Subject: A folding camera quadcopter of our own

Hello,

We mould parts and build small geared drives for other firms' toys. We now want a flying product of our own to fill those lines: a foldable GPS camera quadcopter for beginners of 14 and over, which finds its own way home. We plan 100,000 a year.

It must weigh less than 250 g at take-off, because heavier craft bring the owner more rules. It starts from the flat printed mat in the box, 330 mm square, and the turning rotors must stay inside its edges. Folded by hand, with nothing taken off, it goes into a sleeve 85 mm wide, 75 mm high and 370 mm long.

The rating is 3.7 V and about 19 W in the hover, with 12 minutes of flight per charge. Owners carry spare batteries and change them by hand. The batteries charge from the 5 V micro-USB lead that we already pack with other toys.

The camera module is one we buy today: 6.5 mm square, with a lens 7.6 mm across. It sees 25° above and below its axis and 40° to each side. The pilot must be able to tilt it from level to straight down, and no rotor may show in the level picture.

Beginners land badly. A push of 15 N upward under any one rotor must do no damage. The motors must cut out when a rotor is blocked. A worn motor must be replaceable with simple hand tools and no soldering.

The factory cost, without the handset, should stay below 28 euros.

We have moulding, die casting, stamping, turning and board assembly in house. Outside we can call on the usual suppliers of motors, cells, bearings, springs, rubber, tube, fasteners and printed parts.

Please send us a proposal.

Regards,
Product management

**Design reasoning**

**Nineteen watts decide the rotor**

I budget 140 g, or 1.37 N. Hovering on four discs of 67 mm radius (0.056 m²) takes an ideal 1.37^1.5 / √(2 × 1.225 × 0.056) = 4.3 W. That leaves room for real blades, gears, motors and electronics inside 19 W. Rotors of half the diameter, straight on small motors, would need twice the ideal power, 8.7 W, and about 38 W at the same efficiency. So the rotors are 134 mm across.

Brushless motors could turn such rotors directly, but each needs a three-phase controller. A brushed motor needs one transistor, and we already make small gear drives. The 28 euros settle it: four 8.5 × 20 mm coreless brushed motors, each with one gear stage.

**Standing on the mat**

The rotor axes stand at ±74 mm across and ±82.3 mm along the craft. The discs cover 282 × 299 mm, with 14 mm between left and right. They reach some 8 mm over the corners of nose and tail, so the blades run more than 6 mm above the roof there. That keeps the arms short.

**Folding into 85 mm**

Folding all four arms rearward would give the shortest pack. But the front pods would then land where the rear arms lie. Side by side, a 22.4 mm pod next to a 12.6 mm arm brings the width to about 108 mm. So the front arms fold forward by 44.5° and the rear arms rearward by 26.6°, until all lie along the body.

With pivots 25.5 mm from the centreline, the folded width is 2 × (25.5 + 11.2) = 73.4 mm. The price is length: 330 mm with the blades laid along the arms, more than the open craft.

**Hinges for a bad landing**

Fifteen newtons under a rear rotor, 108 mm from its pivot, make 1.6 N m. Each arm's root turns on a post in the lower shell and carries a journal in a seat of the upper shell. Between the top of the rear journal and the root's foot there are 18 mm, so each end takes about 90 N sideways. A rib ties the rear seat to the shell screw's boss. I estimate that the seat yields from 22 N at the foot, which is to be tested.

One acetal leaf on each side has a tooth for each of the two arm roots, and presses it into a groove there. About 12 N on a 45° flank, 5.5 mm from the pivot, holds 0.066 N m before friction. A rotor's reaction is at most 0.006 N m. Moulded dogs are the end stops.

**A rotor drive in one carrier**

A 9-tooth nylon pinion drives a 54-tooth acetal wheel of module 0.3, a ratio of 6. I estimate 3.7 mN m at 5,750 rpm in the hover and 5.8 mN m at 7,200 rpm. The motor gives 4.5 mN m steadily and 6.0 at most, measured at the rotor. Thrust follows speed squared, so the reserve is (7,200 / 5,750)² = 1.57 times the hover thrust. The peak torque has only 3% in hand on these estimates, so the reserve isn't shown until a motor is measured with its rotor at 7,200 rpm.

Motor socket and bearing tube are one PC-ABS moulding, so the gears' 9.45 mm centre distance doesn't depend on assembly. Nylon would swell with moisture and loosen the press fits. The 2 mm stainless shaft runs in two shielded ball bearings. Lift passes through a clip to the shaft, its head, the wheel and a washer into the lower bearing.

The polypropylene blades hinge on the hub, so a struck blade can swing away.

**The battery is the tail**

A pack inside the body needs a second skin over the 71 mm tail: about 85 × 71 × 1 mm of ABS, or 6 g. Instead the pack's own case forms the upper tail. Hooks under it slide beneath the edges of a deck, and a sprung catch holds behind the bulkhead. Pressing the catch 1.5 mm frees it.

The cell is 30 × 60 × 8 mm and holds 3.7 × 1.5 = 5.55 Wh. It sets most of the 37 mm body width.

**A camera below the rotors**

The front discs reach 86 mm ahead of the lens. With the lens 9.3 mm above the ground, their far edge stands 54 mm higher, or 32° up, outside the 25° picture. A lens at 45 mm would see them from 12°.

The servo is 15 mm wide. Beside the camera on the tilt axis it would stick out of the body, so it sits behind and drives through equal gears. It gives 6 mN m steadily against an estimated 5, mostly from the ribbon and a foam washer, whose friction keeps the camera from rattling in the gears' backlash.

**Leads and a blocked rotor**

Motor and lamp leads run through each arm and up its hollow journal. The 5.7 mm bore passes the plugs one at a time, and a slit grommet grips the leads on the axis, so folding only twists them.

The flight board lies flat between the hinges. A shunt for each motor lets the processor hold it to 2.5 A and cut all four when one is blocked. Four motors and 0.75 A for the electronics make 10.8 A, against a 15 A fuse.

The GPS and compass module looks up through a plastic panel in the roof. The video link works at 5 GHz, clear of the 2.4 GHz control receiver.

**What moulding asks**

At 100,000 a year almost every made piece is injection moulded, mostly in ABS with walls near 1 mm. Openings lean 3° where the mould's halves meet. Each shell needs one slide and the foot two; the other tools open straight. The pods are alike, so caps, feet and carriers each need one design for 400,000 pieces. The arm covers are symmetrical and serve left and right. Of the pieces outside the body, only arms and blades are handed.

**Assembly and repair**

Each arm is finished on the bench: carrier, cap, shaft, hub and clip, then lamp cover, foot and grommet. Camera, servo, springs, boards and deck go into the lower shell. The arms drop on their posts and are plugged in, the roof closes over them, and nose, panels and blades follow.

To change a motor, one opens the shells to reach its plug, then takes off the arm's cover and foot, the propeller, and the shaft with its gear. That bares the carrier's two screws, and carrier and motor come out below. A pin through two slots frees the foot's clips.

**Check against the brief**

- Under 250 g: met. The budget is 140 g, though my estimate of the detailed pieces is nearer 160 g, to be weighed.
- Rotors inside the mat: met, 282 × 299 mm on 330 × 330.
- Sleeve: met, 73.4 × 68 × 330 mm in 85 × 75 × 370.
- 3.7 V: met, one cell.
- 19 W: missed by my estimate, and to be tested. At 160 g it would rise by (160 / 140)^1.5 to about 23 W, and the thrust reserve would fall to 1.57 × 140 / 160 = 1.37. The hover would take 4.2 of the motor's steady 4.5 mN m, so its heat must be measured too. Before release the pieces must lose 20 g, or you must accept a rating of 23 W. The model still has the heavier pieces, without that saving.
- 12 minutes: to be tested. It takes 3.8 Wh at 19 W and 4.6 Wh at 23 W, out of 5.55.
- Battery change by hand: met, the 1.5 mm press clears the catch's 1 mm hold.
- Micro-USB: met by the pack's own socket and charger, but slow. I estimate about six hours for a charge.
- Tilt of 90°, no rotor in the picture: met by geometry, 32° against 25°. The turning lens rim passes only 1.7 mm above the ground and the chin stands at 2.5 mm, so the craft needs its mat. Homing by GPS can miss it, so this stays open: the feet must grow, within the sleeve's spare 7 mm, or you confirm smooth ground only.
- Finding home: not shown. GPS and compass are fitted, but the homing software isn't in the model yet and must be flown.
- 15 N landing: to be tested.
- Blocked rotor: to be tested.
- Motor change without soldering: met if the spare comes with plug and pinion fitted, but long.
- 28 euros: not costed. Brushed motors, shared pod parts and few slides serve it, but a priced parts list must show it before release.
- The foot's windows leave the gears shrouded, not sealed against grit. Wear on sand is open; if tests show too much, the windows must close.

design.py (build123d, millimetres) builds the pieces and their assembly, and ends with product, the parts list, where each made piece names the folder of its shop programs. Its other words: bodies: what moves as one, the first standing still; joins: how the copies of a body hold; joints: a tree, each at 0 in the pose drawn; after: joints that move first; holds_by: the pair that keeps a setting, or hand, or load; stops: copies that meet at the end of a range; couples: gears, screws, belts and cables; followers: pushed along until they touch; springs: their two ends; cables: drawn only; order: each copy with the way it comes from, and how far; show: about six seconds of the product at work; comes_out: pulls right out; bends: pressed aside as the other moves; yearly: how many are made in a year; spec: the ratings, loads, sizes and flows of such a product; aside: pushed off its place meanwhile; drives: what moves each axis; balances: it walks, flies, swims or balances. Part 1 of 3:

FILE: design.py
"""Folding GPS camera quadcopter: four geared brushed rotors on folding arms, a tilting nose camera and a slide-on battery.
x is the craft's left, y its tail, z up; the origin lies on the floor between the rotors."""

from bisect import bisect
from functools import cache
from itertools import accumulate
from math import acos, atan2, copysign, cos, degrees, hypot, pi, radians, sin, tan

from build123d import *


SIDES = (1, -1)
WALL, THIN, POD_WALL = 1.0, 0.9, 0.95  # shells and arms, the battery's case, the pods' caps and feet
SKIN_DRAFT, DRAFT = 1.5, 0.6
SHUT_OFF = 3  # lean of an opening's edge where the mould's halves close on each other
ROUND = 0.5  # in the corners between walls
SEAM = 0.1

# Thread-forming screws: pilot, clearance hole, boss and head pocket
PILOT, CLEAR, BOSS, POCKET = 1.1, 1.6, 3.2, 3.0  # for 1.4 mm screws
BIG_PILOT, BIG_CLEAR, BIG_BOSS, BIG_POCKET = 1.35, 1.9, 4.0, 3.6  # for 1.7 mm screws

# Fuselage
HALF_WIDTH, SPLIT_Z = 18.5, 29.5
NOSE_Y, BULKHEAD_Y, TAIL_Y = -54, -9, 62
ROOF = [(-56, 55.9, 3.6), (-38, 57.9, 3.4), (-9, 58.6, 3.2), (26, 58.1, 3.0), (64, 56.2, 2.8)]  # y, top, fullness
NOSE_TOP, NOSE_FULLNESS = 56.1, 3.6
CHIN_Z, CHIN_END_Y, CHIN_R = 2.5, -22, 7.5
BELLY_Z, BELLY_R, TRAY_Z = 18, 2.5, 27
SIDE_WALL = 1.12  # the lower shell's free-standing sides
PANEL_HALF, PANEL_R, PANEL_FRONT_Y, PANEL_SEAT = 8.2, 6.6, -45.6, 1.1
PANEL_FRAME_Z, PANEL_CATCH_Z, PANEL_HOOK_Y = 55, 51, -13.5
HOOK_WIDTH, HOOK_THICK, BARB, BARB_RETURN, BARB_LAND, SNAP_PLAY = 2.8, 1.25, 0.4, 0.3, 0.2, 0.1
DOOR_HALF, LINTEL_Z = (12, 4.5), 53.6  # opening in the bulkhead for plug and catch, at its foot and under its lintel
HEADER_Z, HEADER_GAP, FRAME_X = 41.5, (5.6, 51), 7.8  # frames behind the nose
NOSE_SCREWS = [(10, 23), (8, 45)]  # x, z
NOSE_BOSS = 4.4
SHELL_LIP_Y = -45  # lips that line up the upper shell

# Nose: rows of depth ahead of the seam and inset from the fuselage's section
NOSE_RIM = [(SEAM, 0), (7, 0.15), (9.4, 1.3), (10.2, 2.4), (10.2, 3.1), (9.5, 3.9), (7.4, 4.4)]
NOSE_WEB, NOSE_PANEL_INSET, NOSE_PANEL_THICK = 7.4, 5.7, 1.0
NOSE_HOOK_Z, NOSE_CATCH = 33.5, 1.8

# Shoulders and arm hinges
PIVOT_X, FRONT_PIVOT_Y, REAR_PIVOT_Y = 25.5, -33, -14.5
MID_Y = (FRONT_PIVOT_Y + REAR_PIVOT_Y) / 2
SHOULDER_X, SHOULDER_FRONT_Y, SHOULDER_REAR_Y = 32.8, -44.2, -9.5
SHOULDER_TOP, SHOULDER_BAND_Z, SHOULDER_CHAMFER = 49, 45, 2.9
LUG_Z, LUG_FLOOR_Z = 21.4, 22.4
ROOT_D = 11.6
ROOT_CHAMFER = 0.3  # at the root's foot, inside and out, clear of the rounds in the shell
ROOT_BORE, FRONT_POST_Z, REAR_POST_Z = 8.4, 32, 29  # the posts hold the arms upright until the roof is on
JOURNAL_D, JOURNAL_BORE, JOURNAL_PLAY, WIRE_SLOT, LEAD_IN = 7.6, 5.7, 0.2, 2.4, 0.6  # the bore passes the plugs
SLEEVE_BORE, SLEEVE_Z = 1.5, (-3, -1)  # grips the four leads in the journal, from its top
SHELL_SCREW_X, SHELL_SCREW_Z, STOP_REACH = 22.7, 26, 6
DOG_R, DOG_ANGLE, DOG_HIGH, NOTCH_ANGLES = (3.8, 5.8), 25, 2.5, (110, 250)  # two stop dogs at each post, and their notches in the arm's root
DETENT_Z, DETENT_THICK, DETENT_EYE_Z, DETENT_EYE_D = (22.6, 34.6), (1.4, 0.9), (27.4, 29.4), 6.6  # thick at its middle and its tips
DETENT_NECK = 4.6  # joins the eye to the leaf, rounded into both
TOOTH_Z, TOOTH_LAND, TOOTH_FLANKS, DETENT_DEPTH, DETENT_PRELOAD = (25.3, 33.8), 0.5, (45, 42), 0.5, 0.4  # flanks against folding and opening

# Arms: rows of distance from the pivot, half width, underside, outer top edge and inner top edge
ROTOR_X, ROTOR_Y = 74, 82.3
FRONT_LENGTH = hypot(ROTOR_X - PIVOT_X, ROTOR_Y + FRONT_PIVOT_Y)
REAR_LENGTH = hypot(ROTOR_X - PIVOT_X, ROTOR_Y - REAR_PIVOT_Y)
FRONT_FOLD = degrees(atan2(ROTOR_X - PIVOT_X, ROTOR_Y + FRONT_PIVOT_Y))
REAR_FOLD = degrees(atan2(ROTOR_X - PIVOT_X, ROTOR_Y - REAR_PIVOT_Y))
ROOT_HALF, POD_HALF, ARM_Z = 5.6, 6.3, 31.8
ARM_PARTING = 0.45  # above the beam's underside
FRONT_ROWS = [(0, ROOT_HALF, ARM_Z, 43, 43), (6.5, ROOT_HALF, ARM_Z, 43, 43), (12.4, ROOT_HALF, ARM_Z, 44.4, 42),
              (FRONT_LENGTH - 17, POD_HALF, ARM_Z, 43.8, 41.6), (FRONT_LENGTH - 6, POD_HALF, ARM_Z, 43.8, 41.6)]
REAR_ROWS = [(0, ROOT_HALF, 22.8, 33.6, 33.6), (8, ROOT_HALF, 22.8, 33.8, 33.4), (14, ROOT_HALF, 23.3, 34.8, 33.2), (19, ROOT_HALF, 24.3, 36.2, 33.6),
             (41, 5.7, 31, 43.1, 40), (45, 5.7, ARM_Z, 43.8, 40.8), (REAR_LENGTH - 17, POD_HALF, ARM_Z, 43.8, 41.4),
             (REAR_LENGTH - 6, POD_HALF, ARM_Z, 43.8, 41.4)]
FRONT_ROOT_Z, FRONT_JOURNAL_Z, REAR_ROOT_Z, REAR_JOURNAL_Z = 43.3, 45.3, 33.9, 41
COVER_START, COVER_GAP, COVER_SCREWS, CUP_HEIGHT = 6.6, 21.6, (11, 27), 2.4  # from the root and from the rotor
LAMP_BACK, LAMP_Z, LAMP_D, LAMP_WINDOW = 36, 33.7, 8, 3  # the lamp in the cover, from the rotor

# Pods: x points outboard from the rotor's axis
DRUM_D, DRUM_BORE, DECK_Z = 22.4, 20.5, 44
TOWER_D, STEP_D, STEP_Z, STEP_ANGLE, CAP_Z = 14.8, 17.4, 51.2, 56, 57
CAP_HOLE, CAP_VENT_R, CAP_VENT_ANGLE = 5.4, (4.7, 5.7), 56
CAP_PADS = [(8, 50, 88, 50.4), (8.45, 60, 80, 48.2)]  # radius, angles and top of the nested pads beside the step
HOOD_X, HOOD_D, WAIST_HALF = -11.1, 11.8, 5.5
SLIT, SLIT_Z = 1.1, 49.6
FOOT_PROFILE = [(2.1, 0), (3, 0.7), (4, 3.4), (5.5, 9.7), (6.8, 17.6), (7.6, 25.6), (7.85, 29.2)]  # radius, z
FOOT_SLOT = [(4.5, 2.4), (26, 5.4)]  # z and width of its two ends
FOOT_SPINE = [(5, 4, 1.6), (17, 8.3, 2.3), (30.5, 11.9, 2.8)]  # z, reach toward the fuselage and half width
BLISTER_Z, BLISTER_X, BLISTER_SLOPE = 29.4, -16.8, 35
FOOT_SCREW_X, DISH_Z, SPIGOT_HIGH = -18.5, 30.8, 0.7
DECK_SLOT_R, LEG_ANGLE = (9, 10.3), 65
LEG_R, LEG_CREST, LEG_CATCH_Z = (8.6, 9.7), 10, 39  # the foot's two snap legs, which a pin frees through the deck's slots
MODULE, PINION_TEETH, GEAR_TEETH, SHIFT, BACKLASH = 0.3, 9, 54, 0.3, 0.09
MOTOR_X = -MODULE * (PINION_TEETH + GEAR_TEETH) / 2
MOTOR_D, MOTOR_LENGTH, MOTOR_SHAFT_D, MOTOR_SHAFT_OUT, MOTOR_Z = 8.5, 20, 1, 5, 33.5  # size 8520 can
MOTOR_LEAD, LAMP_LEAD, MOTOR_LEAD_X = 0.7, 0.45, (-10.9, -15.1)  # thin-walled AWG 26 and 32; the motor's leads arch over its rim
PINION_Z, PINION_FACE, PINION_BORE = 30.8, 2.5, 0.97
GEAR_Z, GEAR_FACE, GEAR_HUB_Z = 31.4, 1.8, (30, 33.5)
SHAFT_D, SHAFT_LENGTH, SHAFT_HEAD, SHAFT_POINT = 2, 35, (3.4, 0.7), 0.2
SHAFT_KNURL, SHAFT_FLAT, SHAFT_FLAT_Z, END_FLOAT = (0.6, 3.1), 0.7, 58.5, 0.3  # knurl under the gear, flat under the hub
CLIP_BORE, CLIP_D, CLIP_THICK = 1.5, 4, 0.4  # DIN 6799 size 1.5
BEARING_D, BEARING_WIDTH, WASHER = 5, 2.5, (3.2, 0.3)  # MR52 bearing and its shim
TUBE_D, TUBE_Z, TUBE_TOP_Z, CARRIER_Z, CARRIER_SCREW = 7.2, GEAR_HUB_Z[1] + WASHER[1], CAP_Z - WALL - 0.1, (39.1, 40.3), 4.4
GRIP, MOTOR_GRIP, SLIP = 0.04, 0.1, 0.04  # interference and play of plastic on metal

# Propellers: rows of radius, leading edge (y, z), trailing edge (y, z), thickness at each station, and camber
HUB_Z, HUB_GAP, HUB_TOP_Z = (62.5, 63.7), 1.9, 66.9
CLIP_GROOVE = [round(HUB_Z[1] - GEAR_HUB_Z[0] + z, 2) for z in (0, CLIP_THICK + 0.1)]  # from the shaft's head
PIN_X, PIN_D, HUB_END_R, HUB_MID_R, NECK_D, EYE_R = 5.8, 2.8, 3.6, 5.5, 4.8, 3.2
BLADE_Z, EYE_THICK = HUB_Z[1] + HUB_GAP / 2, 1.75
BLADE_STATIONS = [(0, 0), (0.3, 1), (0.6, 0.85), (0.92, 0.25), (1, 0)]  # share of the chord and of the camber
BLADE_ROOT = [(11, 2.6, BLADE_Z, -3.4, BLADE_Z, (EYE_THICK,) * 5, 0), (14, 3.2, 65.8, -5.6, 63.5, (1, 1.55, 1.4, 1.1, 0.8), 0.2),
              (16.6, 3.8, 67, -8.5, 61.9, (0.6, 1.25, 1.05, 0.8, 0.45), 0.55)]
BLADE_KNEE = [BLADE_ROOT[-1], (19, 4.1, 67.5, -9.7, 61.2, (0.6, 1.2, 1, 0.8, 0.45), 0.7), (22, 4.2, 67.3, -9.6, 61.2, (0.6, 1.15, 1, 0.8, 0.45), 0.7)]
BLADE_SPAN = [BLADE_KNEE[-1], (42, 4.7, 66, -7.1, 62.1, (0.55, 1, 0.9, 0.7, 0.4), 0.55), (65.8, 3.3, 64.6, -3.9, 63.1, (0.5, 0.85, 0.8, 0.6, 0.35), 0.3)]
BLADE_TIP = [BLADE_SPAN[-1], (67, 2.3, 64.4, -3.3, 63.2, (0.5, 0.75, 0.7, 0.55, 0.35), 0.2)]
PROP_ANGLES = (39.4, 138.2, 152.4, 27.2)

# Camera and its tilt drive
CAMERA_Y, CAMERA_Z, BALL_R, BALL_HALF, BEZEL_D, NOTCH_R = -57.5, 9.3, 6, 5.2, 10, 5.9
TRUNNION_D, TRUNNION_PLAY, CHEEK_X, CHEEK_FRONT_Y = 2.6, 0.04, (6.1, 7.4), -59.85
BRAKE_D, BRAKE_THICK = 5.4, 1.4  # foam washer on the right trunnion, squeezed by a third
LENS_D = 7.6
SENSOR, SENSOR_Y = 6.5, (-3, 1.4)
TILT_MODULE, TILT_TEETH, TILT_FACE_X, TILT_LINE, TILT_PLAY = 0.5, 22, 3.4, 10, 0.05
SERVO_Y = CAMERA_Y + (TILT_MODULE * TILT_TEETH + TILT_PLAY) * cos(radians(TILT_LINE))
SERVO_Z = CAMERA_Z + (TILT_MODULE * TILT_TEETH + TILT_PLAY) * sin(radians(TILT_LINE))
SERVO_X, SERVO_LENGTH, SERVO_THICK, SPLINE_D, SPLINE_FLAT = (-13.5, 1.5), 16, 8, 3, 1.1  # 2 g servo
SPLINE_END, HORN_FACE = 4.4, 5.4
CLAMP_Z, CLAMP_SCREWS = 17.8, [(10.5, -47), (-5, -31.4)]

# Boards and modules
BOARD_HALF, BOARD_Y, BOARD_Z, BOARD_THICK, BOARD_CORNER = 14, (-48, 8), 22.6, 0.8, 1
ANTENNA, LAMP_PAD, CELL_PAD, SENSE_PAD = (0.2, 5.6), (-1.9, 1.4), (7.5, 2.5), (1.6, 8.2)  # where wires are soldered
BOARD_TOP_Z = BOARD_Z + BOARD_THICK
BOARD_SCREW_X, BOARD_SCREW_Y, DECK_SCREW_Y = 11, (-32, 4.8), 54
DECK_HALF, BUTTON_Y, BUTTON_D, BUTTON_PLAY = 14.5, -2, 6, 0.2
SWITCH_HIGH, PLUNGER_HIGH, SWITCH_TRAVEL = 1.5, 0.4, 0.25
FLOW_Y, FLOW_SCREW_X = 30, 8
GPS_Y, GPS_PATCH, GPS_BOARD, GPS_HIGH = -33, 18, 20, 6.4
VIDEO_Z, VIDEO_SIZE, VIDEO_SCREW_X, VIDEO_STAND, VIDEO_CAN, HEAT_SINK = 34, (21.2, 15), 9.2, 2.4, 2, (11, 5)
ARM_SOCKETS, LAMP_SOCKETS = ([(s * 10.8, y) for y in ys for s in SIDES] for ys in ((-38, -20.4), (-44.2, -26.4)))
SIGNAL_SOCKETS = {"video": (3.7, -44.6, 4), "servo": (-4.2, -44.6, 3), "gps": (0, -39.2, 6), "flow": (0, -33.8, 5)}  # x, y, pins: no two take the same plug
SIGNAL_ANGLE = 180  # the signal sockets stand with pin 1 toward +x
PICO_SOCKET, SH_SOCKET = (1.25, 3, 3.2, 4.2), (1, 2, 2.9, 4.3)  # Molex PicoBlade and JST SH: pitch, length beyond the pins, width, height
POWER_Y, POWER_SIZE, POWER_SCREW_X, BLADE_PITCH, CONTACT_Z = -14, (9, 6), 7.4, 4, (31, 34)

# Battery
PACK_SEAM_Z, CATCH_END_Y, CATCH_TRAVEL = 31, 2.4, 1.5
PACK_FRONT_Y = BULKHEAD_Y + SEAM
WELL_Z, GUIDE_Z, STEM_Y, STEM_D, SPRING_TOP_Z, SPRING_D, SPRING_WIRE = 50.5, 43.5, -3.6, 3.3, 56.8, 4.6, 0.45
BARB_RAMP, LIP_Y, WELD_BEAD = 22, (3, 30, 58), (0.4, 0.3)
RUNNER_Y, RUNNER_LENGTH, RUNNER_X, RUNNER_Z = (14, 47), 9, (13.5, DECK_HALF + 0.15, 15.8), (24.4, TRAY_Z - WALL - 0.1)
RUNNER_NOSE, RUNNER_RAMP, RAIL_FLARE = 3, 0.9, (1.5, 5)  # lead-ins of the runners and of the deck's edges
CELL, CELL_Y, CELL_Z, CELL_LEAD_X = (30, 60, 8), 30.5, 34, -8  # size 803060 pouch
CELL_POSTS_Y, TRAY_PEG = (25, 46), 2.2  # they take the cell's load in a crash
PAD_THICK, PAD_ROOM = 3, 2  # the cell's foam, free and squeezed
PACK_BOARD_Y, PACK_BOARD_Z, PACK_SCREWS, USB_X = (-7.2, 19), 29, [(-11, -3), (11, 15.5)], 9.4
CHARGE_LAMP = (2.4, 16.4)  # it looks down through the base


# ---------------------------------------------------------------- features that many pieces share

def lean(height, draft=DRAFT):
    return abs(height) * tan(radians(draft))


def peg(x, y, z0, z1, d, draft=DRAFT):
    """A round boss or core pin, d across at z0, that narrows toward z1."""
    plane, high = Plane((x, y, z0), x_dir=(1, 0, 0), z_dir=(0, 0, copysign(1, z1 - z0))), abs(z1 - z0)
    return Solid.make_cone(d / 2, d / 2 - lean(high, draft), high, plane) if draft else Solid.make_cylinder(d / 2, high, plane)


def ring(bore, d, z0, z1):
    with BuildPart() as part:
        with BuildSketch(Plane.XY.offset(z0)):
            Circle(d / 2)
            Circle(bore / 2, mode=Mode.SUBTRACT)
        extrude(amount=z1 - z0)
    return part.part


def prism(outline, z0, z1, draft=DRAFT):
    """An outline that stands at z0 and narrows toward z1."""
    face, way = outline.faces()[0], Vector(0, 0, abs(z1 - z0))
    face = face if face.normal_at().Z > 0 else face.mirror(Plane.XY)
    solid = Solid.extrude_taper(face, way, draft) if draft else Solid.extrude(face, way)
    return Pos(0, 0, z0) * (solid if solid.center().Z * (z1 - z0) > 0 else solid.mirror(Plane.XY))


def flat(points):
    return Face(Wire.make_polygon(points))


def rib(x0, x1, y0, y1, z0, z1, draft=DRAFT):
    """A rib, pad or pocket whose sizes hold at z0."""
    return prism(flat([(x0, y0), (x1, y0), (x1, y1), (x0, y1)]), z0, z1, draft)


def box(x0, x1, y0, y1, z0, z1):
    return rib(x0, x1, y0, y1, z0, z1, 0)


def across(points, x0, x1):
    """A (y, z) profile drawn from x0 to x1."""
    return Solid.extrude(flat([(x0, y, z) for y, z in points]), (x1 - x0, 0, 0))


def along(points, y0, y1):
    """An (x, z) profile drawn from y0 to y1."""
    return Solid.extrude(flat([(x, y0, z) for x, z in points]), (0, y1 - y0, 0))


def both(shapes):
    """The features of the left side with their mirror images."""
    return [*shapes, *(s.mirror(Plane.YZ) for s in shapes)]


def inside_corners(part, shortest, where=lambda x, y, z: True):
    """The sharp inside corners of that length or more; where: picks them by their middles, on the left and the right alike."""
    sides = {}
    for face in part.faces():
        for edge in face.edges():
            if edge.length >= shortest and where(abs((middle := edge @ 0.5).X), middle.Y, middle.Z):
                normal = face.normal_at(middle)
                sides.setdefault(edge, []).append((normal, normal.cross(edge % 0.5)))
    pairs = [(edge, *pair[0], pair[1][0]) for edge, pair in sides.items() if len(pair) == 2]
    return [edge for edge, normal, inward, other in pairs if inward.dot(other) > 0 and normal.get_angle(other) > 52]


def polar(r, angle):
    return r * cos(radians(angle)), r * sin(radians(angle))


def arc_slot(r0, r1, start, end):
    mid = (start + end) / 2
    return Face(Wire([Edge.make_three_point_arc(polar(r1, start), polar(r1, mid), polar(r1, end)), Edge.make_line(polar(r1, end), polar(r0, end)),
                      Edge.make_three_point_arc(polar(r0, end), polar(r0, mid), polar(r0, start)), Edge.make_line(polar(r0, start), polar(r1, start))]))


def sector(r0, r1, middle, half, z0, z1, draft=DRAFT):
    """A piece of a ring about the z axis; its sizes hold at z0, and it narrows toward z1."""
    less = lean(z1 - z0, draft)
    ends = [(z0, r0, r1, half), (z1, r0 + less, r1 - less, half - degrees(less / r0))]
    return Solid.make_loft([Pos(0, 0, z) * arc_slot(inner, outer, middle - a, middle + a).outer_wire() for z, inner, outer, a in ends], ruled=True)


def tongue_outline(half, round_end, square_end):
    """A strip along y with one round end."""
    centre = round_end + copysign(half, square_end - round_end)
    corners = [(half, centre), (half, square_end), (-half, square_end), (-half, centre)]
    return Face(Wire([Edge.make_three_point_arc(corners[-1], (0, round_end), corners[0]), *Wire.make_polygon(corners, close=False).edges()]))


def hook_taper(x0, x1, catch, z0, z1):
    """The width of a snap leg, which grows from its catch toward its root."""
    edge = [(HOOK_WIDTH / 2 + (z - catch) * tan(radians(SHUT_OFF)), z) for z in (z0, z1)]
    return across([*edge, *((-y, z) for y, z in edge[::-1])], x0, x1)


def hook(face, root, catch, tip, slope=0.0):
    """A snap leg on the +x edge of a panel: it hangs from z = root, and its barb looks back from z = catch; a sloped one can be prised off."""
    blade = rib(face - HOOK_THICK, face, -HOOK_WIDTH, HOOK_WIDTH, root, tip)
    barb = [(face - 0.5, catch), (face, catch), (face + BARB, catch - slope), (face + BARB, catch - slope - BARB_LAND), (face - 0.15, tip), (face - 0.5, tip)]
    return blade.fuse(along(barb, -HOOK_WIDTH, HOOK_WIDTH)) & hook_taper(0, 2 * face, catch, tip, root)


def gear_outline(module, teeth, shift=0.0, backlash=0.0, only=None):
    """Involute teeth of 20 degrees, the first on +x; only: the teeth that a sector keeps."""
    pitch, pressure = module * teeth / 2, radians(20)
    base, tip, root = pitch * cos(pressure), pitch + module * (1 + shift), pitch - module * (1.25 - shift)
    involute = lambda a: tan(a) - a
    half = lambda r: degrees((pi / 2 + 2 * shift * tan(pressure) - backlash / module) / teeth + involute(pressure) - involute(acos(min(base / r, 1))))
    radii = (root, (max(base, root) + tip) / 2 - 0.2 * module, tip)
    angles, edges = [360 * k / teeth for k in only or range(teeth)], []
    for a, following in zip(angles, [*angles[1:], angles[0] + 360]):
        edges += [Edge.make_three_point_arc(*(polar(r, a - half(r)) for r in radii)),
                  Edge.make_line(polar(tip, a - half(tip)), polar(tip, a + half(tip))),
                  Edge.make_three_point_arc(*(polar(r, a + half(r)) for r in radii[::-1])),
                  Edge.make_three_point_arc(polar(root, a + half(root)), polar(root, (a + following) / 2), polar(root, following - half(root)))]
    return Face(Wire(edges))


# ---------------------------------------------------------------- the fuselage's skin

def arch(top, fullness, inset, foot=SPLIT_Z):
    """The roof's section: a superellipse that leans in by the draft, inset from the skin."""
    high, half, steps, fine_steps = top - inset - foot, HALF_WIDTH - inset, 16, 400
    fine = []
    for k in range(fine_steps + 1):
        turn = k * pi / fine_steps
        rise = sin(turn) ** (2 / fullness) if 0 < k < fine_steps else 0
        fine.append(Vector((half - lean(high, SKIN_DRAFT) * rise) * copysign(abs(cos(turn)) ** (2 / fullness), cos(turn)), foot + high * rise))
    run = [0, *accumulate((b - a).length for a, b in zip(fine, fine[1:]))]
    spots = [(bisect(run, s := run[-1] * k / steps) - 1, s) for k in range(1, steps)]
    points = [fine[0], *(fine[i] + (fine[i + 1] - fine[i]) * ((s - run[i]) / (run[i + 1] - run[i])) for i, s in spots), fine[-1]]
    ways = [Vector(-lean(1, SKIN_DRAFT), way).normalized() * (run[-1] / steps) for way in SIDES]
    return Edge.make_spline(points, ways, parameters=list(range(steps + 1)), scale=False)


@cache
def roof(inset=0.0):
    """All that lies under the roof from nose to tail; an inset one reaches below the split line."""
    wires = []
    for y, top, fullness in ROOF:
        curve = arch(top, fullness, inset, SPLIT_Z - bool(inset))
        wires.append(Plane.XZ.offset(-y) * Wire([curve, Edge.make_line(curve @ 1, curve @ 0)]))
    return Solid.make_loft(wires)


def nose_section(inset):
    """The fuselage's whole section at the nose, in the nose's own plane."""
    half, r, low = HALF_WIDTH - inset, CHIN_R - 0.6 * inset, CHIN_Z + inset
    x, z = half - lean(SPLIT_Z - low - r, SKIN_DRAFT) - r, low + r
    edges = [arch(NOSE_TOP, NOSE_FULLNESS, inset), Edge.make_line((-x, low), (x, low))]
    for s in SIDES:
        dx, dz = polar(r, -45)
        edges += [Edge.make_line((s * half, SPLIT_Z), (s * (x + r), z)), Edge.make_three_point_arc((s * (x + r), z), (s * (x + dx), z + dz), (s * x, low))]
    return Wire(edges)


def nose_loft(rows):
    return Solid.make_loft([Pos(0, 0, depth) * nose_section(inset) for depth, inset in rows], ruled=True)


def tub(inset, end_y, floor_z, radius):
    """A drafted trough below the split line, round at its floor and its rear corners, open toward the nose."""
    front, side = NOSE_Y - 10, inset * SIDE_WALL / WALL
    with BuildPart() as part:
        add(rib(side - HALF_WIDTH, HALF_WIDTH - side, front, end_y - side, SPLIT_Z, floor_z + inset, SKIN_DRAFT))
        fillet([e for e in part.edges() if e.center().Z < SPLIT_Z - 1 and e.center().Y > front + 2], radius - inset)
    return part.solid()


def lug_outline(inset):
    """The lower shoulder, round about the front pivot."""
    r, inner, corner = SHOULDER_X - PIVOT_X - inset, HALF_WIDTH - 4, 5 - inset
    on = lambda angle: Vector(PIVOT_X, FRONT_PIVOT_Y) + Vector(*polar(r, angle))
    start = on(250) + Vector(*polar((on(250).X - inner) / cos(radians(20)), 160))
    with BuildSketch() as sketch:
        with BuildLine():
            ThreePointArc(on(250), on(300), on(360))
            Polyline(on(360), (SHOULDER_X - inset, SHOULDER_REAR_Y - inset), (inner, SHOULDER_REAR_Y - inset), start, on(250))
        make_face()
        fillet(sketch.vertices().group_by(Axis.Y)[-1].sort_by(Axis.X)[-1], corner)
    return sketch.face()


@cache
def hull(inset=0.0):
    """Chin, belly and lower shoulders as one body."""
    with BuildPart() as part:
        add(tub(inset, CHIN_END_Y, CHIN_Z, CHIN_R))
        add(tub(inset, TAIL_Y, BELLY_Z, BELLY_R))
        add(both([prism(lug_outline(inset * SIDE_WALL / WALL), SPLIT_Z, LUG_Z + inset, 1)]))
    return part.solid()


def shoulder(inset, inner_x):
    """The left shoulder cap: a drafted band under a broad chamfer."""
    sweep_r, corner, wires = 12.8, 5, []
    rows = [(SPLIT_Z - bool(inset), 0), (SHOULDER_BAND_Z - inset / 3, 0.25), (SHOULDER_TOP - inset, SHOULDER_CHAMFER - inset / 2)]
    for z, step in rows:
        off = inset + step
        x0, x1, y0, y1 = inner_x + lean(z - SPLIT_Z), SHOULDER_X - off, SHOULDER_FRONT_Y + off, SHOULDER_REAR_Y - off
        outline = flat([(x0, y0), (x1, y0), (x1, y1), (x0, y1)])
        for y, r in ((y0, sweep_r - off), (y1, corner - off)):
            outline = outline.fillet_2d(r, [outline.vertices().sort_by_distance((x1, y, 0))[0]])
        wires.append(Pos(0, 0, z) * outline.outer_wire())
    cap = Solid.make_loft(wires, ruled=True)
    return cap if inset else cap.fillet(1, [e for e in cap.edges() if e.bounding_box().min.Z > SHOULDER_BAND_Z - 0.1 and e.bounding_box().size.Z < 0.1 and e.center().X > inner_x + 1])


def arm_way(front, half):
    """What the left front or rear arm sweeps in plan, at the level where it has that half width; its flanks back up the stop dogs."""
    way, fold, y = (-1, FRONT_FOLD, FRONT_PIVOT_Y) if front else (1, REAR_FOLD, REAR_PIVOT_Y)
    reach, land = 16, 3.9 if front else 3.2
    turned = lambda s, t: (s * sin(radians(fold)) + t * cos(radians(fold)), s * cos(radians(fold)) - t * sin(radians(fold)))
    jamb = turned(land, half)
    flank = HALF_WIDTH + 1.2 - PIVOT_X
    points = [(-half, 0), turned(0, half), jamb, (jamb[0] + 4, jamb[1]), turned(reach, half + 3),
              *([(flank, reach), (flank, STOP_REACH), (-half, STOP_REACH)] if front else [(-half, reach)])]
    return flat([(PIVOT_X + u, y + way * v) for u, v in points])


def arm_openings():
    return both([prism(arm_way(front, ROOT_HALF - 0.1), z + 0.4, SPLIT_Z - 1, -SHUT_OFF) for front, z in ((True, FRONT_ROOT_Z), (False, REAR_ROOT_Z))])


def forward(solid):
    """A feature drawn in the nose's own coordinates, set in the fuselage's."""
    return Plane.XZ.offset(-NOSE_Y) * solid


def nose_pilots(x, z):
    return both([forward(peg(x, z, NOSE_BOSS, -WALL, BIG_PILOT, 0))])


def video_pilots():
    return both([forward(peg(VIDEO_SCREW_X, VIDEO_Z, VIDEO_STAND, -WALL - 0.2, PILOT, 0))])


def bulkhead_door():
    foot, head = DOOR_HALF
    return along([(-foot, SPLIT_Z - 1), (foot, SPLIT_Z - 1), (head, LINTEL_Z), (-head, LINTEL_Z)], BULKHEAD_Y - 3, BULKHEAD_Y + 2)


def strip_outline(grow, round_y, square_y):
    """The top panel or the catch in plan."""
    half, end = PANEL_HALF + grow, round_y + grow * copysign(1, round_y - square_y)
    outline = flat([(-half, end), (half, end), (half, square_y), (-half, square_y)])
    return outline.fillet_2d(PANEL_R + grow, outline.vertices().sort_by_distance((0, end, 0))[:2])


def panel_outline(grow, end=BULKHEAD_Y + 2):
    return strip_outline(grow, PANEL_FRONT_Y, end)


def panel_hooks():
    """Where the top panel's three snap legs stand, each looking outward."""
    return [Pos(0, PANEL_HOOK_Y), Pos(0, PANEL_HOOK_Y) * Rot(0, 0, 180), Pos(0, PANEL_FRONT_Y + PANEL_HALF + 0.05) * Rot(0, 0, -90)]


def shell_extent(inset):
    return rib(-40, 40, NOSE_Y - 10, BULKHEAD_Y - inset, SPLIT_Z - 2, 62)


# ---------------------------------------------------------------- fuselage pieces

@cache
def make_upper_shell():
    top, ceiling, bore = 61, SHOULDER_TOP - WALL, JOURNAL_D + JOURNAL_PLAY + 0.1
    hinges = [(FRONT_PIVOT_Y, FRONT_ROOT_Z + SEAM), (REAR_PIVOT_Y, REAR_ROOT_Z + SEAM)]
    with BuildPart() as inside:
        add(box(-20, 20, NOSE_Y - 1, NOSE_Y + 0.5, HEADER_Z, top))
        add(rib(-20, 20, NOSE_Y - 1, NOSE_Y + WALL + 0.2, top, HEADER_Z))
        add(rib(-HEADER_GAP[0], HEADER_GAP[0], NOSE_Y - 2, NOSE_Y + 2, HEADER_Z, HEADER_GAP[1]), mode=Mode.SUBTRACT)
        add(prism(panel_outline(WALL + 0.45), top, PANEL_FRAME_Z))
        add([at * rib(PANEL_HALF - 0.5, PANEL_HALF + 1.5, -2.4, 2.4, top, PANEL_CATCH_Z) for at in panel_hooks()])
        add(roof(WALL / 2), mode=Mode.INTERSECT)
        add(shell_extent(WALL / 2), mode=Mode.INTERSECT)
    with BuildPart() as seats:
        add(peg(SHELL_SCREW_X, MID_Y, top, SPLIT_Z, BIG_BOSS + 0.2))
        add(rib(SHELL_SCREW_X - 3.1, SHOULDER_X + 1, MID_Y - 0.8, MID_Y + 0.8, top, SPLIT_Z))
        add(rib(SHELL_SCREW_X - 1, SHELL_SCREW_X + 1, MID_Y, REAR_PIVOT_Y - 2, top, REAR_ROOT_Z + 0.5))  # takes the landing load off the rear seat
        add([peg(PIVOT_X, y, top, z, bore + 2.2 * WALL + 2 * lean(top - z)) for y, z in hinges])
        add(box(0, SHOULDER_X + 2, NOSE_Y, 0, ceiling, top))
        fillet(inside_corners(seats, 1, lambda x, y, z: z > REAR_JOURNAL_Z - 3), ROUND)
        for y, z in hinges:
            half, pin = WIRE_SLOT / 2, peg(PIVOT_X, y, z, ceiling, bore, 1)
            add([pin.fillet(ROUND, pin.edges().sort_by(Axis.Z)[-1:]), rib(PIVOT_X - 7, PIVOT_X, y - half, y + half, z, ceiling),
                 rib(PIVOT_X - 8, PIVOT_X, y - half - LEAD_IN, y + half + LEAD_IN, z, z + 1.2, 30)], mode=Mode.SUBTRACT)
        add(rib(HALF_WIDTH - 2, PIVOT_X - ROOT_HALF + 0.3, FRONT_PIVOT_Y - STOP_REACH, FRONT_PIVOT_Y - 2.8, top, SPLIT_Z))
        add(shoulder(WALL / 2, HALF_WIDTH - 0.4), mode=Mode.INTERSECT)
    with BuildPart() as part:
        add(roof())
        add(shell_extent(0), mode=Mode.INTERSECT)
        add(both([shoulder(0, HALF_WIDTH - 5)]))
        fillet(inside_corners(part, 10), ROUND - 0.1)
        add(roof(WALL) & shell_extent(WALL), mode=Mode.SUBTRACT)
        room = shoulder(WALL, HALF_WIDTH + 0.1)
        ends = [e for e in room.edges() if e.center().X < HALF_WIDTH + ROUND and e.bounding_box().size.Z > 1]
        add(both([room.fillet(ROUND, ends)]), mode=Mode.SUBTRACT)
        add(both([rib(12, HALF_WIDTH + 2, FRONT_PIVOT_Y - 2.5, SHOULDER_REAR_Y - 3.6, SPLIT_Z - 1, ceiling)]), mode=Mode.SUBTRACT)
        add([*arm_openings(), bulkhead_door()], mode=Mode.SUBTRACT)
        add([*inside.solids(), *both(seats.solids())])
        add(both([peg(PIVOT_X, y, z, z + 1.5 * LEAD_IN, bore + 1.6 * LEAD_IN, 35) for y, z in hinges]), mode=Mode.SUBTRACT)
        add(box(-40, 40, NOSE_Y - 20, NOSE_Y, 0, top), mode=Mode.SUBTRACT)
        add(prism(panel_outline(0.25), top, PANEL_FRAME_Z) - roof(PANEL_SEAT), mode=Mode.SUBTRACT)
        add(prism(panel_outline(-WALL, BULKHEAD_Y - 2), top, PANEL_FRAME_Z - 0.5), mode=Mode.SUBTRACT)
        add([at * rib(PANEL_HALF - 2, PANEL_HALF + 0.02, -2.9, 2.9, PANEL_CATCH_Z - 1, PANEL_FRAME_Z) for at in panel_hooks()], mode=Mode.SUBTRACT)
        add([at * box(PANEL_HALF - 2, PANEL_HALF + 0.1, -1.8, 1.8, PANEL_FRAME_Z - 0.1, top) for at in panel_hooks()], mode=Mode.SUBTRACT)
        x, z = NOSE_SCREWS[1]
        add(both([forward(peg(x, z, 0, NOSE_BOSS, BIG_BOSS))]))
        add([*nose_pilots(x, z), *both([peg(SHELL_SCREW_X, MID_Y, SPLIT_Z, SPLIT_Z + 6, BIG_PILOT + 0.05, 1)])], mode=Mode.SUBTRACT)
        fillet(inside_corners(part, 12, lambda x, y, z: x > HALF_WIDTH or not NOSE_Y + 2 < y < BULKHEAD_Y - 2), ROUND)
        fillet(inside_corners(part, 10, lambda x, y, z: x > HALF_WIDTH), 0.3)  # the narrow wedges beside the rear seats
    return part.part


def runner_notches():
    return both([rib(RUNNER_X[0] - RAIL_FLARE[0], RUNNER_X[2] + 1.2, TAIL_Y - 3, TAIL_Y + 2, SPLIT_Z, RUNNER_Z[0] - 0.5, SHUT_OFF)])


def rear_arm_openings():
    return both([prism(arm_way(False, ROOT_HALF + 0.02), LUG_FLOOR_Z, SPLIT_Z + 1, -SHUT_OFF)])


def over_tray(half, z):
    """The battery's room from z upward, behind the step in the shell's sides."""
    step = [(BULKHEAD_Y + (TRAY_Z - level) * tan(radians(SHUT_OFF)), level) for level in (z, SPLIT_Z + 1)]
    return across([*step, (2 * TAIL_Y, SPLIT_Z + 1), (2 * TAIL_Y, z)], -half, half)


def stop_dogs(front):
    """The dogs round the left front or rear post; with the arm open, each lies at one end of its notch."""
    way, fold, y = (1, FRONT_FOLD, FRONT_PIVOT_Y) if front else (-1, REAR_FOLD, REAR_PIVOT_Y)
    middles = [way * (angle + fold / 2 - 90) for angle in NOTCH_ANGLES]
    return [Pos(PIVOT_X, y) * sector(*DOG_R, a, DOG_ANGLE / 2, LUG_FLOOR_Z, LUG_FLOOR_Z + DOG_HIGH, SHUT_OFF) for a in middles]


def shell_screw_pockets(grow=0.0):
    return both([peg(SHELL_SCREW_X, MID_Y, LUG_Z - 1, SHELL_SCREW_Z + grow, BIG_POCKET + 2 * grow)])


@cache
def make_lower_shell():
    chin_floor, belly_floor = CHIN_Z + WALL, BELLY_Z + WALL
    servo_y = (SERVO_Y - SERVO_THICK / 2, SERVO_Y - SERVO_THICK / 2 + SERVO_LENGTH)
    posts = [(s * x, y) for s in SIDES for x, y in (*((BOARD_SCREW_X, y) for y in (*BOARD_SCREW_Y, DECK_SCREW_Y)), (FLOW_SCREW_X, FLOW_Y), (POWER_SCREW_X, POWER_Y))]
    with BuildPart() as inside:
        add(both([rib(FRAME_X - 0.2, 20, NOSE_Y - 1, NOSE_Y + WALL + 0.25, CHIN_Z, SPLIT_Z)]))
        add([peg(x, y, CHIN_Z, BOARD_TOP_Z if y == DECK_SCREW_Y else BOARD_Z, BOSS + 0.45) for x, y in posts])
        add([peg(x, y, CHIN_Z, CLAMP_Z, BOSS + 0.3) for x, y in CLAMP_SCREWS])
        add(rib(-8.5, -7.2, NOSE_Y + 2, servo_y[1] + 1.4, CHIN_Z, SERVO_Z))
        add(rib(-1.6, -0.4, servo_y[0] + 2, servo_y[1] + 1.4, CHIN_Z, SERVO_Z))
        add(rib(-20, SERVO_X[1] + 1.4, servo_y[1] - 4.6, servo_y[1] - 3.4, CHIN_Z, SERVO_Z))
        add(rib(SERVO_X[0] - 0.2, SERVO_X[1] + 0.2, servo_y[0] - 0.2, servo_y[1] + 0.2, SERVO_Z + 8, SERVO_Z - SERVO_THICK / 2), mode=Mode.SUBTRACT)
        add([rib(-20, 20, y - 0.6, y + 0.6, BELLY_Z, belly_floor + 1.5) for y in (20, 40)])
        add(both([rib(POWER_SCREW_X - 0.6, POWER_SCREW_X + 0.6, POWER_Y - 4.5, POWER_Y + 4.5, BELLY_Z, BOARD_Z)]))  # they back the board under the power plug
        seat = DETENT_EYE_Z[0] - 0.1
        add(both([peg(SHELL_SCREW_X, MID_Y, LUG_Z, seat, BIG_POCKET + 2 * WALL + 0.1), peg(SHELL_SCREW_X, MID_Y, seat, SPLIT_Z, BIG_BOSS, 0),
                  rib(SHELL_SCREW_X, SHOULDER_X, MID_Y - 0.6, MID_Y + 0.6, LUG_Z, seat)]))
        add(hull(WALL / 2), mode=Mode.INTERSECT)
    with BuildPart() as part:
        add(hull())
        add(hull(WALL), mode=Mode.SUBTRACT)
        add(over_tray(20, TRAY_Z), mode=Mode.SUBTRACT)
        add([*rear_arm_openings(), *runner_notches()], mode=Mode.SUBTRACT)
        add(inside.solids())
        ear_x, ear_z = VIDEO_SCREW_X + 2.2, VIDEO_Z + 1.8  # two gusseted ears carry the video module
        add(both([rib(FRAME_X + 0.1, ear_x, NOSE_Y - 1, NOSE_Y + WALL - 0.04, SPLIT_Z, ear_z),
                  rib(ear_x - 0.8, ear_x + 0.8, NOSE_Y - 1, NOSE_Y + 3, chin_floor - 0.4, ear_z)]))
        add(box(-40, 40, NOSE_Y - 20, NOSE_Y, 0, ear_z), mode=Mode.SUBTRACT)
        for y, z in ((FRONT_PIVOT_Y, FRONT_POST_Z), (REAR_PIVOT_Y, REAR_POST_Z)):  # hinge posts
            d = ROOT_BORE - JOURNAL_PLAY
            tip = d - 2 * lean(z - LUG_FLOOR_Z)
            add(both([peg(PIVOT_X, y, LUG_FLOOR_Z, z, d), peg(PIVOT_X, y, z, z + LEAD_IN, tip, 35)]))
            add(both([peg(PIVOT_X, y, z + LEAD_IN, LUG_FLOOR_Z, tip - 2 * WALL)]), mode=Mode.SUBTRACT)
        add(both([*stop_dogs(True), *stop_dogs(False)]))
        add(both([rib(HALF_WIDTH - 2.9, HALF_WIDTH + 1, SHELL_LIP_Y - 0.9, SHELL_LIP_Y + 0.9, CHIN_Z, SPLIT_Z) & hull(WALL / 2),
                  rib(HALF_WIDTH - 2.55, HALF_WIDTH - WALL - 0.15, SHELL_LIP_Y - 0.6, SHELL_LIP_Y + 0.6, SPLIT_Z, SPLIT_Z + 1.5, 1)]))
        cheek_top = CAMERA_Z + TRUNNION_D / 2 + TRUNNION_PLAY
        add(both([rib(*CHEEK_X, CHEEK_FRONT_Y, NOSE_Y + 2.4, chin_floor + 0.6, cheek_top),
                  rib(CHEEK_X[0] + 0.05, FRAME_X + 1, NOSE_Y, NOSE_Y + 2.3, chin_floor - 0.5, cheek_top)]))
        slot = tongue_outline(TRUNNION_D / 2 + TRUNNION_PLAY, CAMERA_Z - TRUNNION_D / 2 - TRUNNION_PLAY, SPLIT_Z / 2)
        add(Solid.extrude(Plane.YZ.offset(-FRAME_X) * Pos(CAMERA_Y, 0) * slot, (2 * FRAME_X, 0, 0)), mode=Mode.SUBTRACT)
        add(box(-NOTCH_R, NOTCH_R, NOSE_Y - 1, CAMERA_Y + BALL_R + 0.3, CHIN_Z - 1, chin_floor + 0.1), mode=Mode.SUBTRACT)
        x, z = NOSE_SCREWS[0]
        add(both([forward(peg(x, z, 0, NOSE_BOSS, BIG_BOSS)), forward(peg(VIDEO_SCREW_X, VIDEO_Z, 0, VIDEO_STAND, BOSS))]))
        add([*nose_pilots(x, z), *video_pilots(), *shell_screw_pockets(), *both([peg(SHELL_SCREW_X, MID_Y, SHELL_SCREW_Z - 1, SPLIT_Z, BIG_CLEAR, 0)])], mode=Mode.SUBTRACT)
        add([peg(x, y, BOARD_TOP_Z, BELLY_Z + WALL, PILOT + 0.05, 1) for x, y in posts], mode=Mode.SUBTRACT)
        add([peg(x, y, CLAMP_Z, CLAMP_Z - 5, PILOT + 0.05, 1) for x, y in CLAMP_SCREWS], mode=Mode.SUBTRACT)
        with BuildSketch(Plane.XY.offset(BELLY_Z)):  # button, flow lens and cooling slots
            with Locations((0, BUTTON_Y), (0, FLOW_Y)):
                Circle(BUTTON_D / 2 + 0.15)
            with Locations((0, 13.5), (0, 46.5)), GridLocations(3, 0, 5, 1):
                SlotOverall(8, 1.3, rotation=90)
        extrude(amount=WALL, mode=Mode.SUBTRACT)
        with BuildSketch(Plane.XY.offset(CHIN_Z)):  # cooling slots for the video module
            with Locations((3.7, -34), (3.7, -45)), GridLocations(2.7, 0, 3, 1):
                SlotOverall(7, 1.3, rotation=90)
        extrude(amount=WALL, mode=Mode.SUBTRACT)
        fillet(inside_corners(part, 3, lambda x, y, z: y > NOSE_Y + 3 and z < SERVO_Z), ROUND)  # the chin's floor
        fillet(inside_corners(part, 8, lambda x, y, z: x < HALF_WIDTH), ROUND)
        fillet(inside_corners(part, 4.8, lambda x, y, z: x > HALF_WIDTH and z < SHELL_SCREW_Z - ROUND), ROUND)  # the hinges' floors and posts
    return part.part


@cache
def make_top_panel():
    with BuildPart() as part:
        add(prism(panel_outline(0, BULKHEAD_Y - 0.3), PANEL_FRAME_Z, 61))
        add(roof(PANEL_SEAT), mode=Mode.SUBTRACT)
        add([at * hook(PANEL_HALF - 0.05, 59, PANEL_CATCH_Z - SNAP_PLAY, PANEL_CATCH_Z - 1.8) for at in panel_hooks()])
        add(roof(), mode=Mode.INTERSECT)
    return part.part


def nose_hooks():
    return [Pos(0, NOSE_HOOK_Z), Pos(0, NOSE_HOOK_Z) * Rot(0, 0, 180)]


NOSE_HOOK_X = HALF_WIDTH - NOSE_PANEL_INSET - 0.2


def camera_notch():
    return rib(-NOTCH_R - 0.1, NOTCH_R + 0.1, -2, CAMERA_Z + BALL_R + 0.4, -1, 12)


def nose_recess():
    return nose_loft([(NOSE_RIM[4][0] + 0.7, NOSE_RIM[4][1] - 0.8), *NOSE_RIM[5:]])


@cache
def make_nose_rim():
    """Drawn with z pointing forward from the seam, and y up."""
    back = NOSE_WEB - WALL
    screws = [(s * x, z) for x, z in NOSE_SCREWS for s in SIDES]
    with BuildPart() as part:
        add(nose_loft(NOSE_RIM[:4]))
        add(nose_recess(), mode=Mode.SUBTRACT)
        add(nose_loft([(-1, WALL - 0.05), (7, WALL + 0.1), (8.7, 2.1)]) - nose_loft([(back, 3.2), (9, 2.75)]), mode=Mode.SUBTRACT)
        add([peg(x, z, back, NOSE_BOSS - 0.8, BIG_POCKET + 2.4) for x, z in screws])
        add([at * rib(NOSE_HOOK_X + 0.05, NOSE_HOOK_X + 1.3, -2.4, 2.4, back, NOSE_CATCH) for at in nose_hooks()])
        add([at * box(NOSE_HOOK_X - 1.7, NOSE_HOOK_X + 0.05, -1.8, 1.8, back, NOSE_WEB) for at in nose_hooks()], mode=Mode.SUBTRACT)
        for x, z in screws:
            add([peg(x, z, NOSE_WEB, NOSE_BOSS + 1.1, BIG_POCKET), peg(x, z, NOSE_BOSS - 1, NOSE_BOSS, BIG_BOSS + 0.15, 3),
                 peg(x, z, 0, NOSE_WEB, BIG_CLEAR, 0)], mode=Mode.SUBTRACT)
        add(camera_notch(), mode=Mode.SUBTRACT)
        with BuildSketch(Plane.XY.offset(back)):
            with Locations((0, VIDEO_Z)):
                RectangleRounded(9, 31, 3)
                RectangleRounded(19, 15, 3)
            with Locations((9.4, 14), (-9.4, 14)):
                SlotOverall(9, 3.6, rotation=90)
        extrude(amount=WALL, mode=Mode.SUBTRACT)
    return part.part

@cache
def make_nose_panel():
    face, notch, collar = NOSE_WEB + NOSE_PANEL_THICK, BEZEL_D / 2 + 0.4, 0.9
    low = CHIN_Z + NOSE_PANEL_INSET
    with BuildPart() as part:
        add(nose_loft([(NOSE_WEB, NOSE_PANEL_INSET), (face - 0.5, NOSE_PANEL_INSET + 0.05), (face, NOSE_PANEL_INSET + 0.5)]))
        add(prism(tongue_outline(notch + collar, CAMERA_Z + notch + collar, low - 1), NOSE_WEB, face + 0.7, 2))
        add(prism(tongue_outline(notch, CAMERA_Z + notch, 0), NOSE_WEB - 1, face + 1, 0), mode=Mode.SUBTRACT)
        add([at * hook(NOSE_HOOK_X, NOSE_WEB, NOSE_CATCH, NOSE_CATCH - 1.6, BARB_RETURN) for at in nose_hooks()])  # it covers the nose's screws
    return part.part


def deck_cups():
    return [(s * BOARD_SCREW_X, y) for y in (BOARD_SCREW_Y[1], DECK_SCREW_Y) for s in SIDES]


@cache
def make_tray_deck():
    """Closes the tail tray; its two long edges are the battery's rail, and narrow toward the tail to lead the runners in."""
    under, front, end, (flare, run) = TRAY_Z - WALL, BULKHEAD_Y + 0.3, TAIL_Y - WALL - 0.5, RAIL_FLARE
    edge = [(DECK_HALF - 1, front), (DECK_HALF, front + 1), (DECK_HALF, end - run), (DECK_HALF - flare, end)]
    with BuildPart() as part:
        with BuildSketch(Plane.XY.offset(under)):
            Polygon(*edge, *((-x, y) for x, y in edge[::-1]), align=None)
            with Locations((0, BULKHEAD_Y)):
                RectangleRounded(BLADE_PITCH + 2, 12, 1, mode=Mode.SUBTRACT)
            with Locations((0, 18.5), (0, 40.5)), GridLocations(6, 0, 4, 1):
                SlotOverall(20, 4.5, rotation=90, mode=Mode.SUBTRACT)
        extrude(amount=WALL)
        chamfer([e for e in part.edges().group_by(Axis.Z)[0] if e.center().Y > end - run], 0.4)
        add([peg(x, y, under, BOARD_TOP_Z, POCKET + 1.8, 6) for x, y in deck_cups()])
        add([peg(x, y, TRAY_Z, BOARD_TOP_Z + WALL, POCKET) for x, y in deck_cups()], mode=Mode.SUBTRACT)
        add([peg(x, y, TRAY_Z, BOARD_TOP_Z, CLEAR, 0) for x, y in deck_cups()], mode=Mode.SUBTRACT)
    return part.part


def tooth_outline(tip):
    """The detent's tooth, or its groove, pointing along +x; the steep flank at -y holds the arm open."""
    high, half = 1.3, TOOTH_LAND / 2
    steep, gentle = (half + high / tan(radians(angle)) for angle in TOOTH_FLANKS)
    outline = flat([(tip, -half), (tip, half), (tip - high, gentle), (tip - high, -steep)])
    return outline.fillet_2d(0.3, outline.vertices().sort_by(Axis.X)[2:])


@cache
def make_detent_spring():
    """A tapered leaf that rocks on the shell screw's boss and presses a tooth into the grooves of each arm's root.
    Drawn unbent: seated, it presses with about 4 N, and with about 12 N as the tooth leaves its groove."""
    (thick, thin), middle, reach = DETENT_THICK, sum(DETENT_EYE_Z) / 2, MID_Y - FRONT_PIVOT_Y
    rim = PIVOT_X - ROOT_D / 2 - SHELL_SCREW_X
    face, tip, end, top = rim - 0.1, rim + DETENT_DEPTH + DETENT_PRELOAD, reach + 1.2, TOOTH_Z[1]
    leaf = flat([(face, -end), (face, end), (face - thin, end), (face - thick, 1.5), (face - thick, -1.5), (face - thin, -end)])
    with BuildPart() as part:
        add([Pos(0, -reach) * prism(tooth_outline(tip), middle, z) & rib(face - thin, 0, -end, 0, middle, z) for z in TOOTH_Z])
        add(along([(face, top), (tip, top), (tip, top - 1.6)], -end - 1, 0), mode=Mode.SUBTRACT)
        mirror(about=Plane.XZ)
        add([prism(leaf, middle, z) for z in DETENT_Z])
        with BuildSketch(Plane.XY.offset(DETENT_EYE_Z[0])) as eye:
            Circle(DETENT_EYE_D / 2)
            with Locations((face / 2 - 0.25, 0)):
                Rectangle(0.5 - face, DETENT_NECK)
            fillet(eye.vertices().filter_by_position(Axis.X, face, 0), ROUND)
            Circle(BIG_BOSS / 2 + 0.05, mode=Mode.SUBTRACT)
        extrude(amount=DETENT_EYE_Z[1] - DETENT_EYE_Z[0])
        fillet(inside_corners(part, 0.9, lambda x, y, z: abs(y) < DETENT_EYE_D / 2), ROUND)
    return part.part


@cache
def make_power_button():
    """Clear, so that it carries the status lamp's light too."""
    floor, top = BELLY_Z + WALL, BOARD_Z - SWITCH_HIGH - PLUNGER_HIGH - BUTTON_PLAY
    with BuildPart() as part:
        with BuildSketch(Plane.XZ):
            Polygon((0, BELLY_Z - 0.2), (BUTTON_D / 2 - 0.3, BELLY_Z - 0.2), (BUTTON_D / 2, BELLY_Z + 0.1), (BUTTON_D / 2, floor), (4.4, floor),
                    (4.4, floor + WALL), (1, floor + WALL), (0.9, top), (0, top), align=None)
        revolve(axis=Axis.Z)
    return part.part


# ---------------------------------------------------------------- camera

def camera_half():
    """Drawn with z along the tilt axis and the lens toward -x."""
    with BuildPart() as part:
        Sphere(BALL_R, rotation=(0, 90, 0))
        add(Solid.make_cylinder(BEZEL_D / 2, BALL_R, Plane.YZ.offset(-BALL_R)))
        chamfer(part.edges().filter_by(GeomType.CIRCLE).sort_by(Axis.X)[0], 0.3)
        add(box(-8, 8, -8, 8, 0, BALL_HALF), mode=Mode.INTERSECT)
        add(peg(0, 0, BALL_HALF, CHEEK_X[1] + 0.1, TRUNNION_D, 0))
    return part.part


def camera_room():
    half = SENSOR / 2 + 0.05
    return [box(SENSOR_Y[0] - 0.05, SENSOR_Y[1] + 0.05, -half, half, 0, half), Solid.make_cylinder(LENS_D / 2 + 0.05, 3.5, Plane.YZ.offset(SENSOR_Y[0] - 3.5)),
            box(0, BALL_R + 1, 0.6, 1.8, 0, 2)]


CAMERA_PEG = (3.7, -1.6)


@cache
def make_camera_left():
    with BuildPart() as part:
        add(camera_half())
        teeth = Rot(0, 0, TILT_LINE) * prism(gear_outline(TILT_MODULE, TILT_TEETH, backlash=-0.04, only=range(-6, 2)), -1, BALL_HALF)
        add(teeth & box(-2, 8, -8, 3.3, 0, 8))  # its drafted teeth run down into the ball
        add(peg(0, 0, BALL_HALF - 1, CHEEK_X[0], 4))  # the friction washer presses this collar on its cheek
        add([*camera_room(), peg(*CAMERA_PEG, 0, 1.6, 1.25, 0)], mode=Mode.SUBTRACT)
    return part.part


@cache
def make_camera_right():
    with BuildPart() as part:
        add(camera_half())
        add(camera_room(), mode=Mode.SUBTRACT)
        add(peg(*CAMERA_PEG, 0, -1.3, 1.2, 2))
        mirror(about=Plane.XY, mode=Mode.REPLACE)
    return part.part


def spline_outline(grow=0.0):
    with BuildSketch() as sketch:
        Circle(SPLINE_D / 2 + grow)
        with Locations((0, SPLINE_FLAT + grow + 1)):
            Rectangle(4, 2, mode=Mode.SUBTRACT)
    return sketch.face()


@cache
def make_servo_gear():
    with BuildPart() as part:
        add(prism(gear_outline(TILT_MODULE, TILT_TEETH, backlash=0.05), TILT_FACE_X + 0.2, HORN_FACE, 0))
        add(peg(0, 0, TILT_FACE_X + 0.2, SERVO_X[1] + 0.7, SPLINE_D + 2.2))
        add([prism(spline_outline(0.02), 0, SPLINE_END, 0), peg(0, 0, 0, HORN_FACE, CLEAR, 0)], mode=Mode.SUBTRACT)
    return part.part


@cache
def make_camera_clamp():
    """Closes the trunnion slots and holds the servo down in its cradle."""
    (ax, ay), (bx, by), x = *CLAMP_SCREWS, CHEEK_X[1]
    front, fork = CHEEK_FRONT_Y + 0.3, -49.5
    with BuildPart() as part:
        with BuildSketch(Plane.XY.offset(CLAMP_Z)):
            Polygon((-x, front), (2.6 - x, front), (2.6 - x, fork), (x - 2.6, fork), (x - 2.6, front), (x, front), (x, ay - 2.3), (ax, ay - 2.3),
                    (ax, ay + 2.3), (bx + 2.3, by), (bx - 2.3, by), (-x - 2, -38), (-x - 2, fork + 1), (-x, fork), align=None)
            with Locations(*CLAMP_SCREWS):
                Circle(2.35)
                Circle(CLEAR / 2, mode=Mode.SUBTRACT)
        extrude(amount=WALL)
        add(both([rib(*CHEEK_X, front, NOSE_Y + 1, CLAMP_Z, CAMERA_Z + TRUNNION_D / 2 + TRUNNION_PLAY)]))
        add([rib(-x - 1.5, 0, y - 0.5, y + 0.5, CLAMP_Z, SERVO_Z + SERVO_THICK / 2) for y in (-46, -39.5)])
    return part.part


# ---------------------------------------------------------------- arms

def row_at(rows, s):
    a, b = next(((a, b) for a, b in zip(rows, rows[1:]) if s <= b[0]), rows[-2:])
    return tuple(u + (v - u) * (s - a[0]) / (b[0] - a[0]) for u, v in zip(a, b))


def beam(rows, inset=0.0):
    """The arm's beam, its top sloping from the outer edge (+y) to the inner; an inset one is its channel."""
    wires = []
    for s, half, low, outer, inner in rows:
        low, half, drop = low - bool(inset), half - inset, inset * 1.03
        top = half - lean(12)
        outline = flat([(-half, low), (half, low), (top, outer - drop), (-top, inner - drop)])
        outline = outline.fillet_2d(0.7 - 0.4 * inset, outline.vertices().sort_by(Axis.Y)[2:])
        wires.append(Plane.YZ.offset(s) * outline.outer_wire())
    return Solid.make_loft(wires, ruled=True)


def cover_screws(rows, length):
    return [(s, row_at(rows, s)[2]) for s in (COVER_SCREWS[0], length - COVER_SCREWS[1])]


def root_notches(fold):
    half = (DOG_ANGLE + fold) / 2 + 0.15
    return [sector(DOG_R[0], DOG_R[1] + 0.3, a, half, LUG_FLOOR_Z, LUG_FLOOR_Z + DOG_HIGH + 0.2, SHUT_OFF) for a in NOTCH_ANGLES]


def at_legs(r0, r1, half, z0, z1, draft=DRAFT):
    """A feature at each of the foot's two snap legs."""
    return [sector(r0, r1, s * LEG_ANGLE, half, z0, z1, draft) for s in SIDES]


def deck_slots(length):
    return [Pos(length, 0) * slot for slot in at_legs(*DECK_SLOT_R, 11, DECK_Z, LEG_CATCH_Z, SHUT_OFF)]
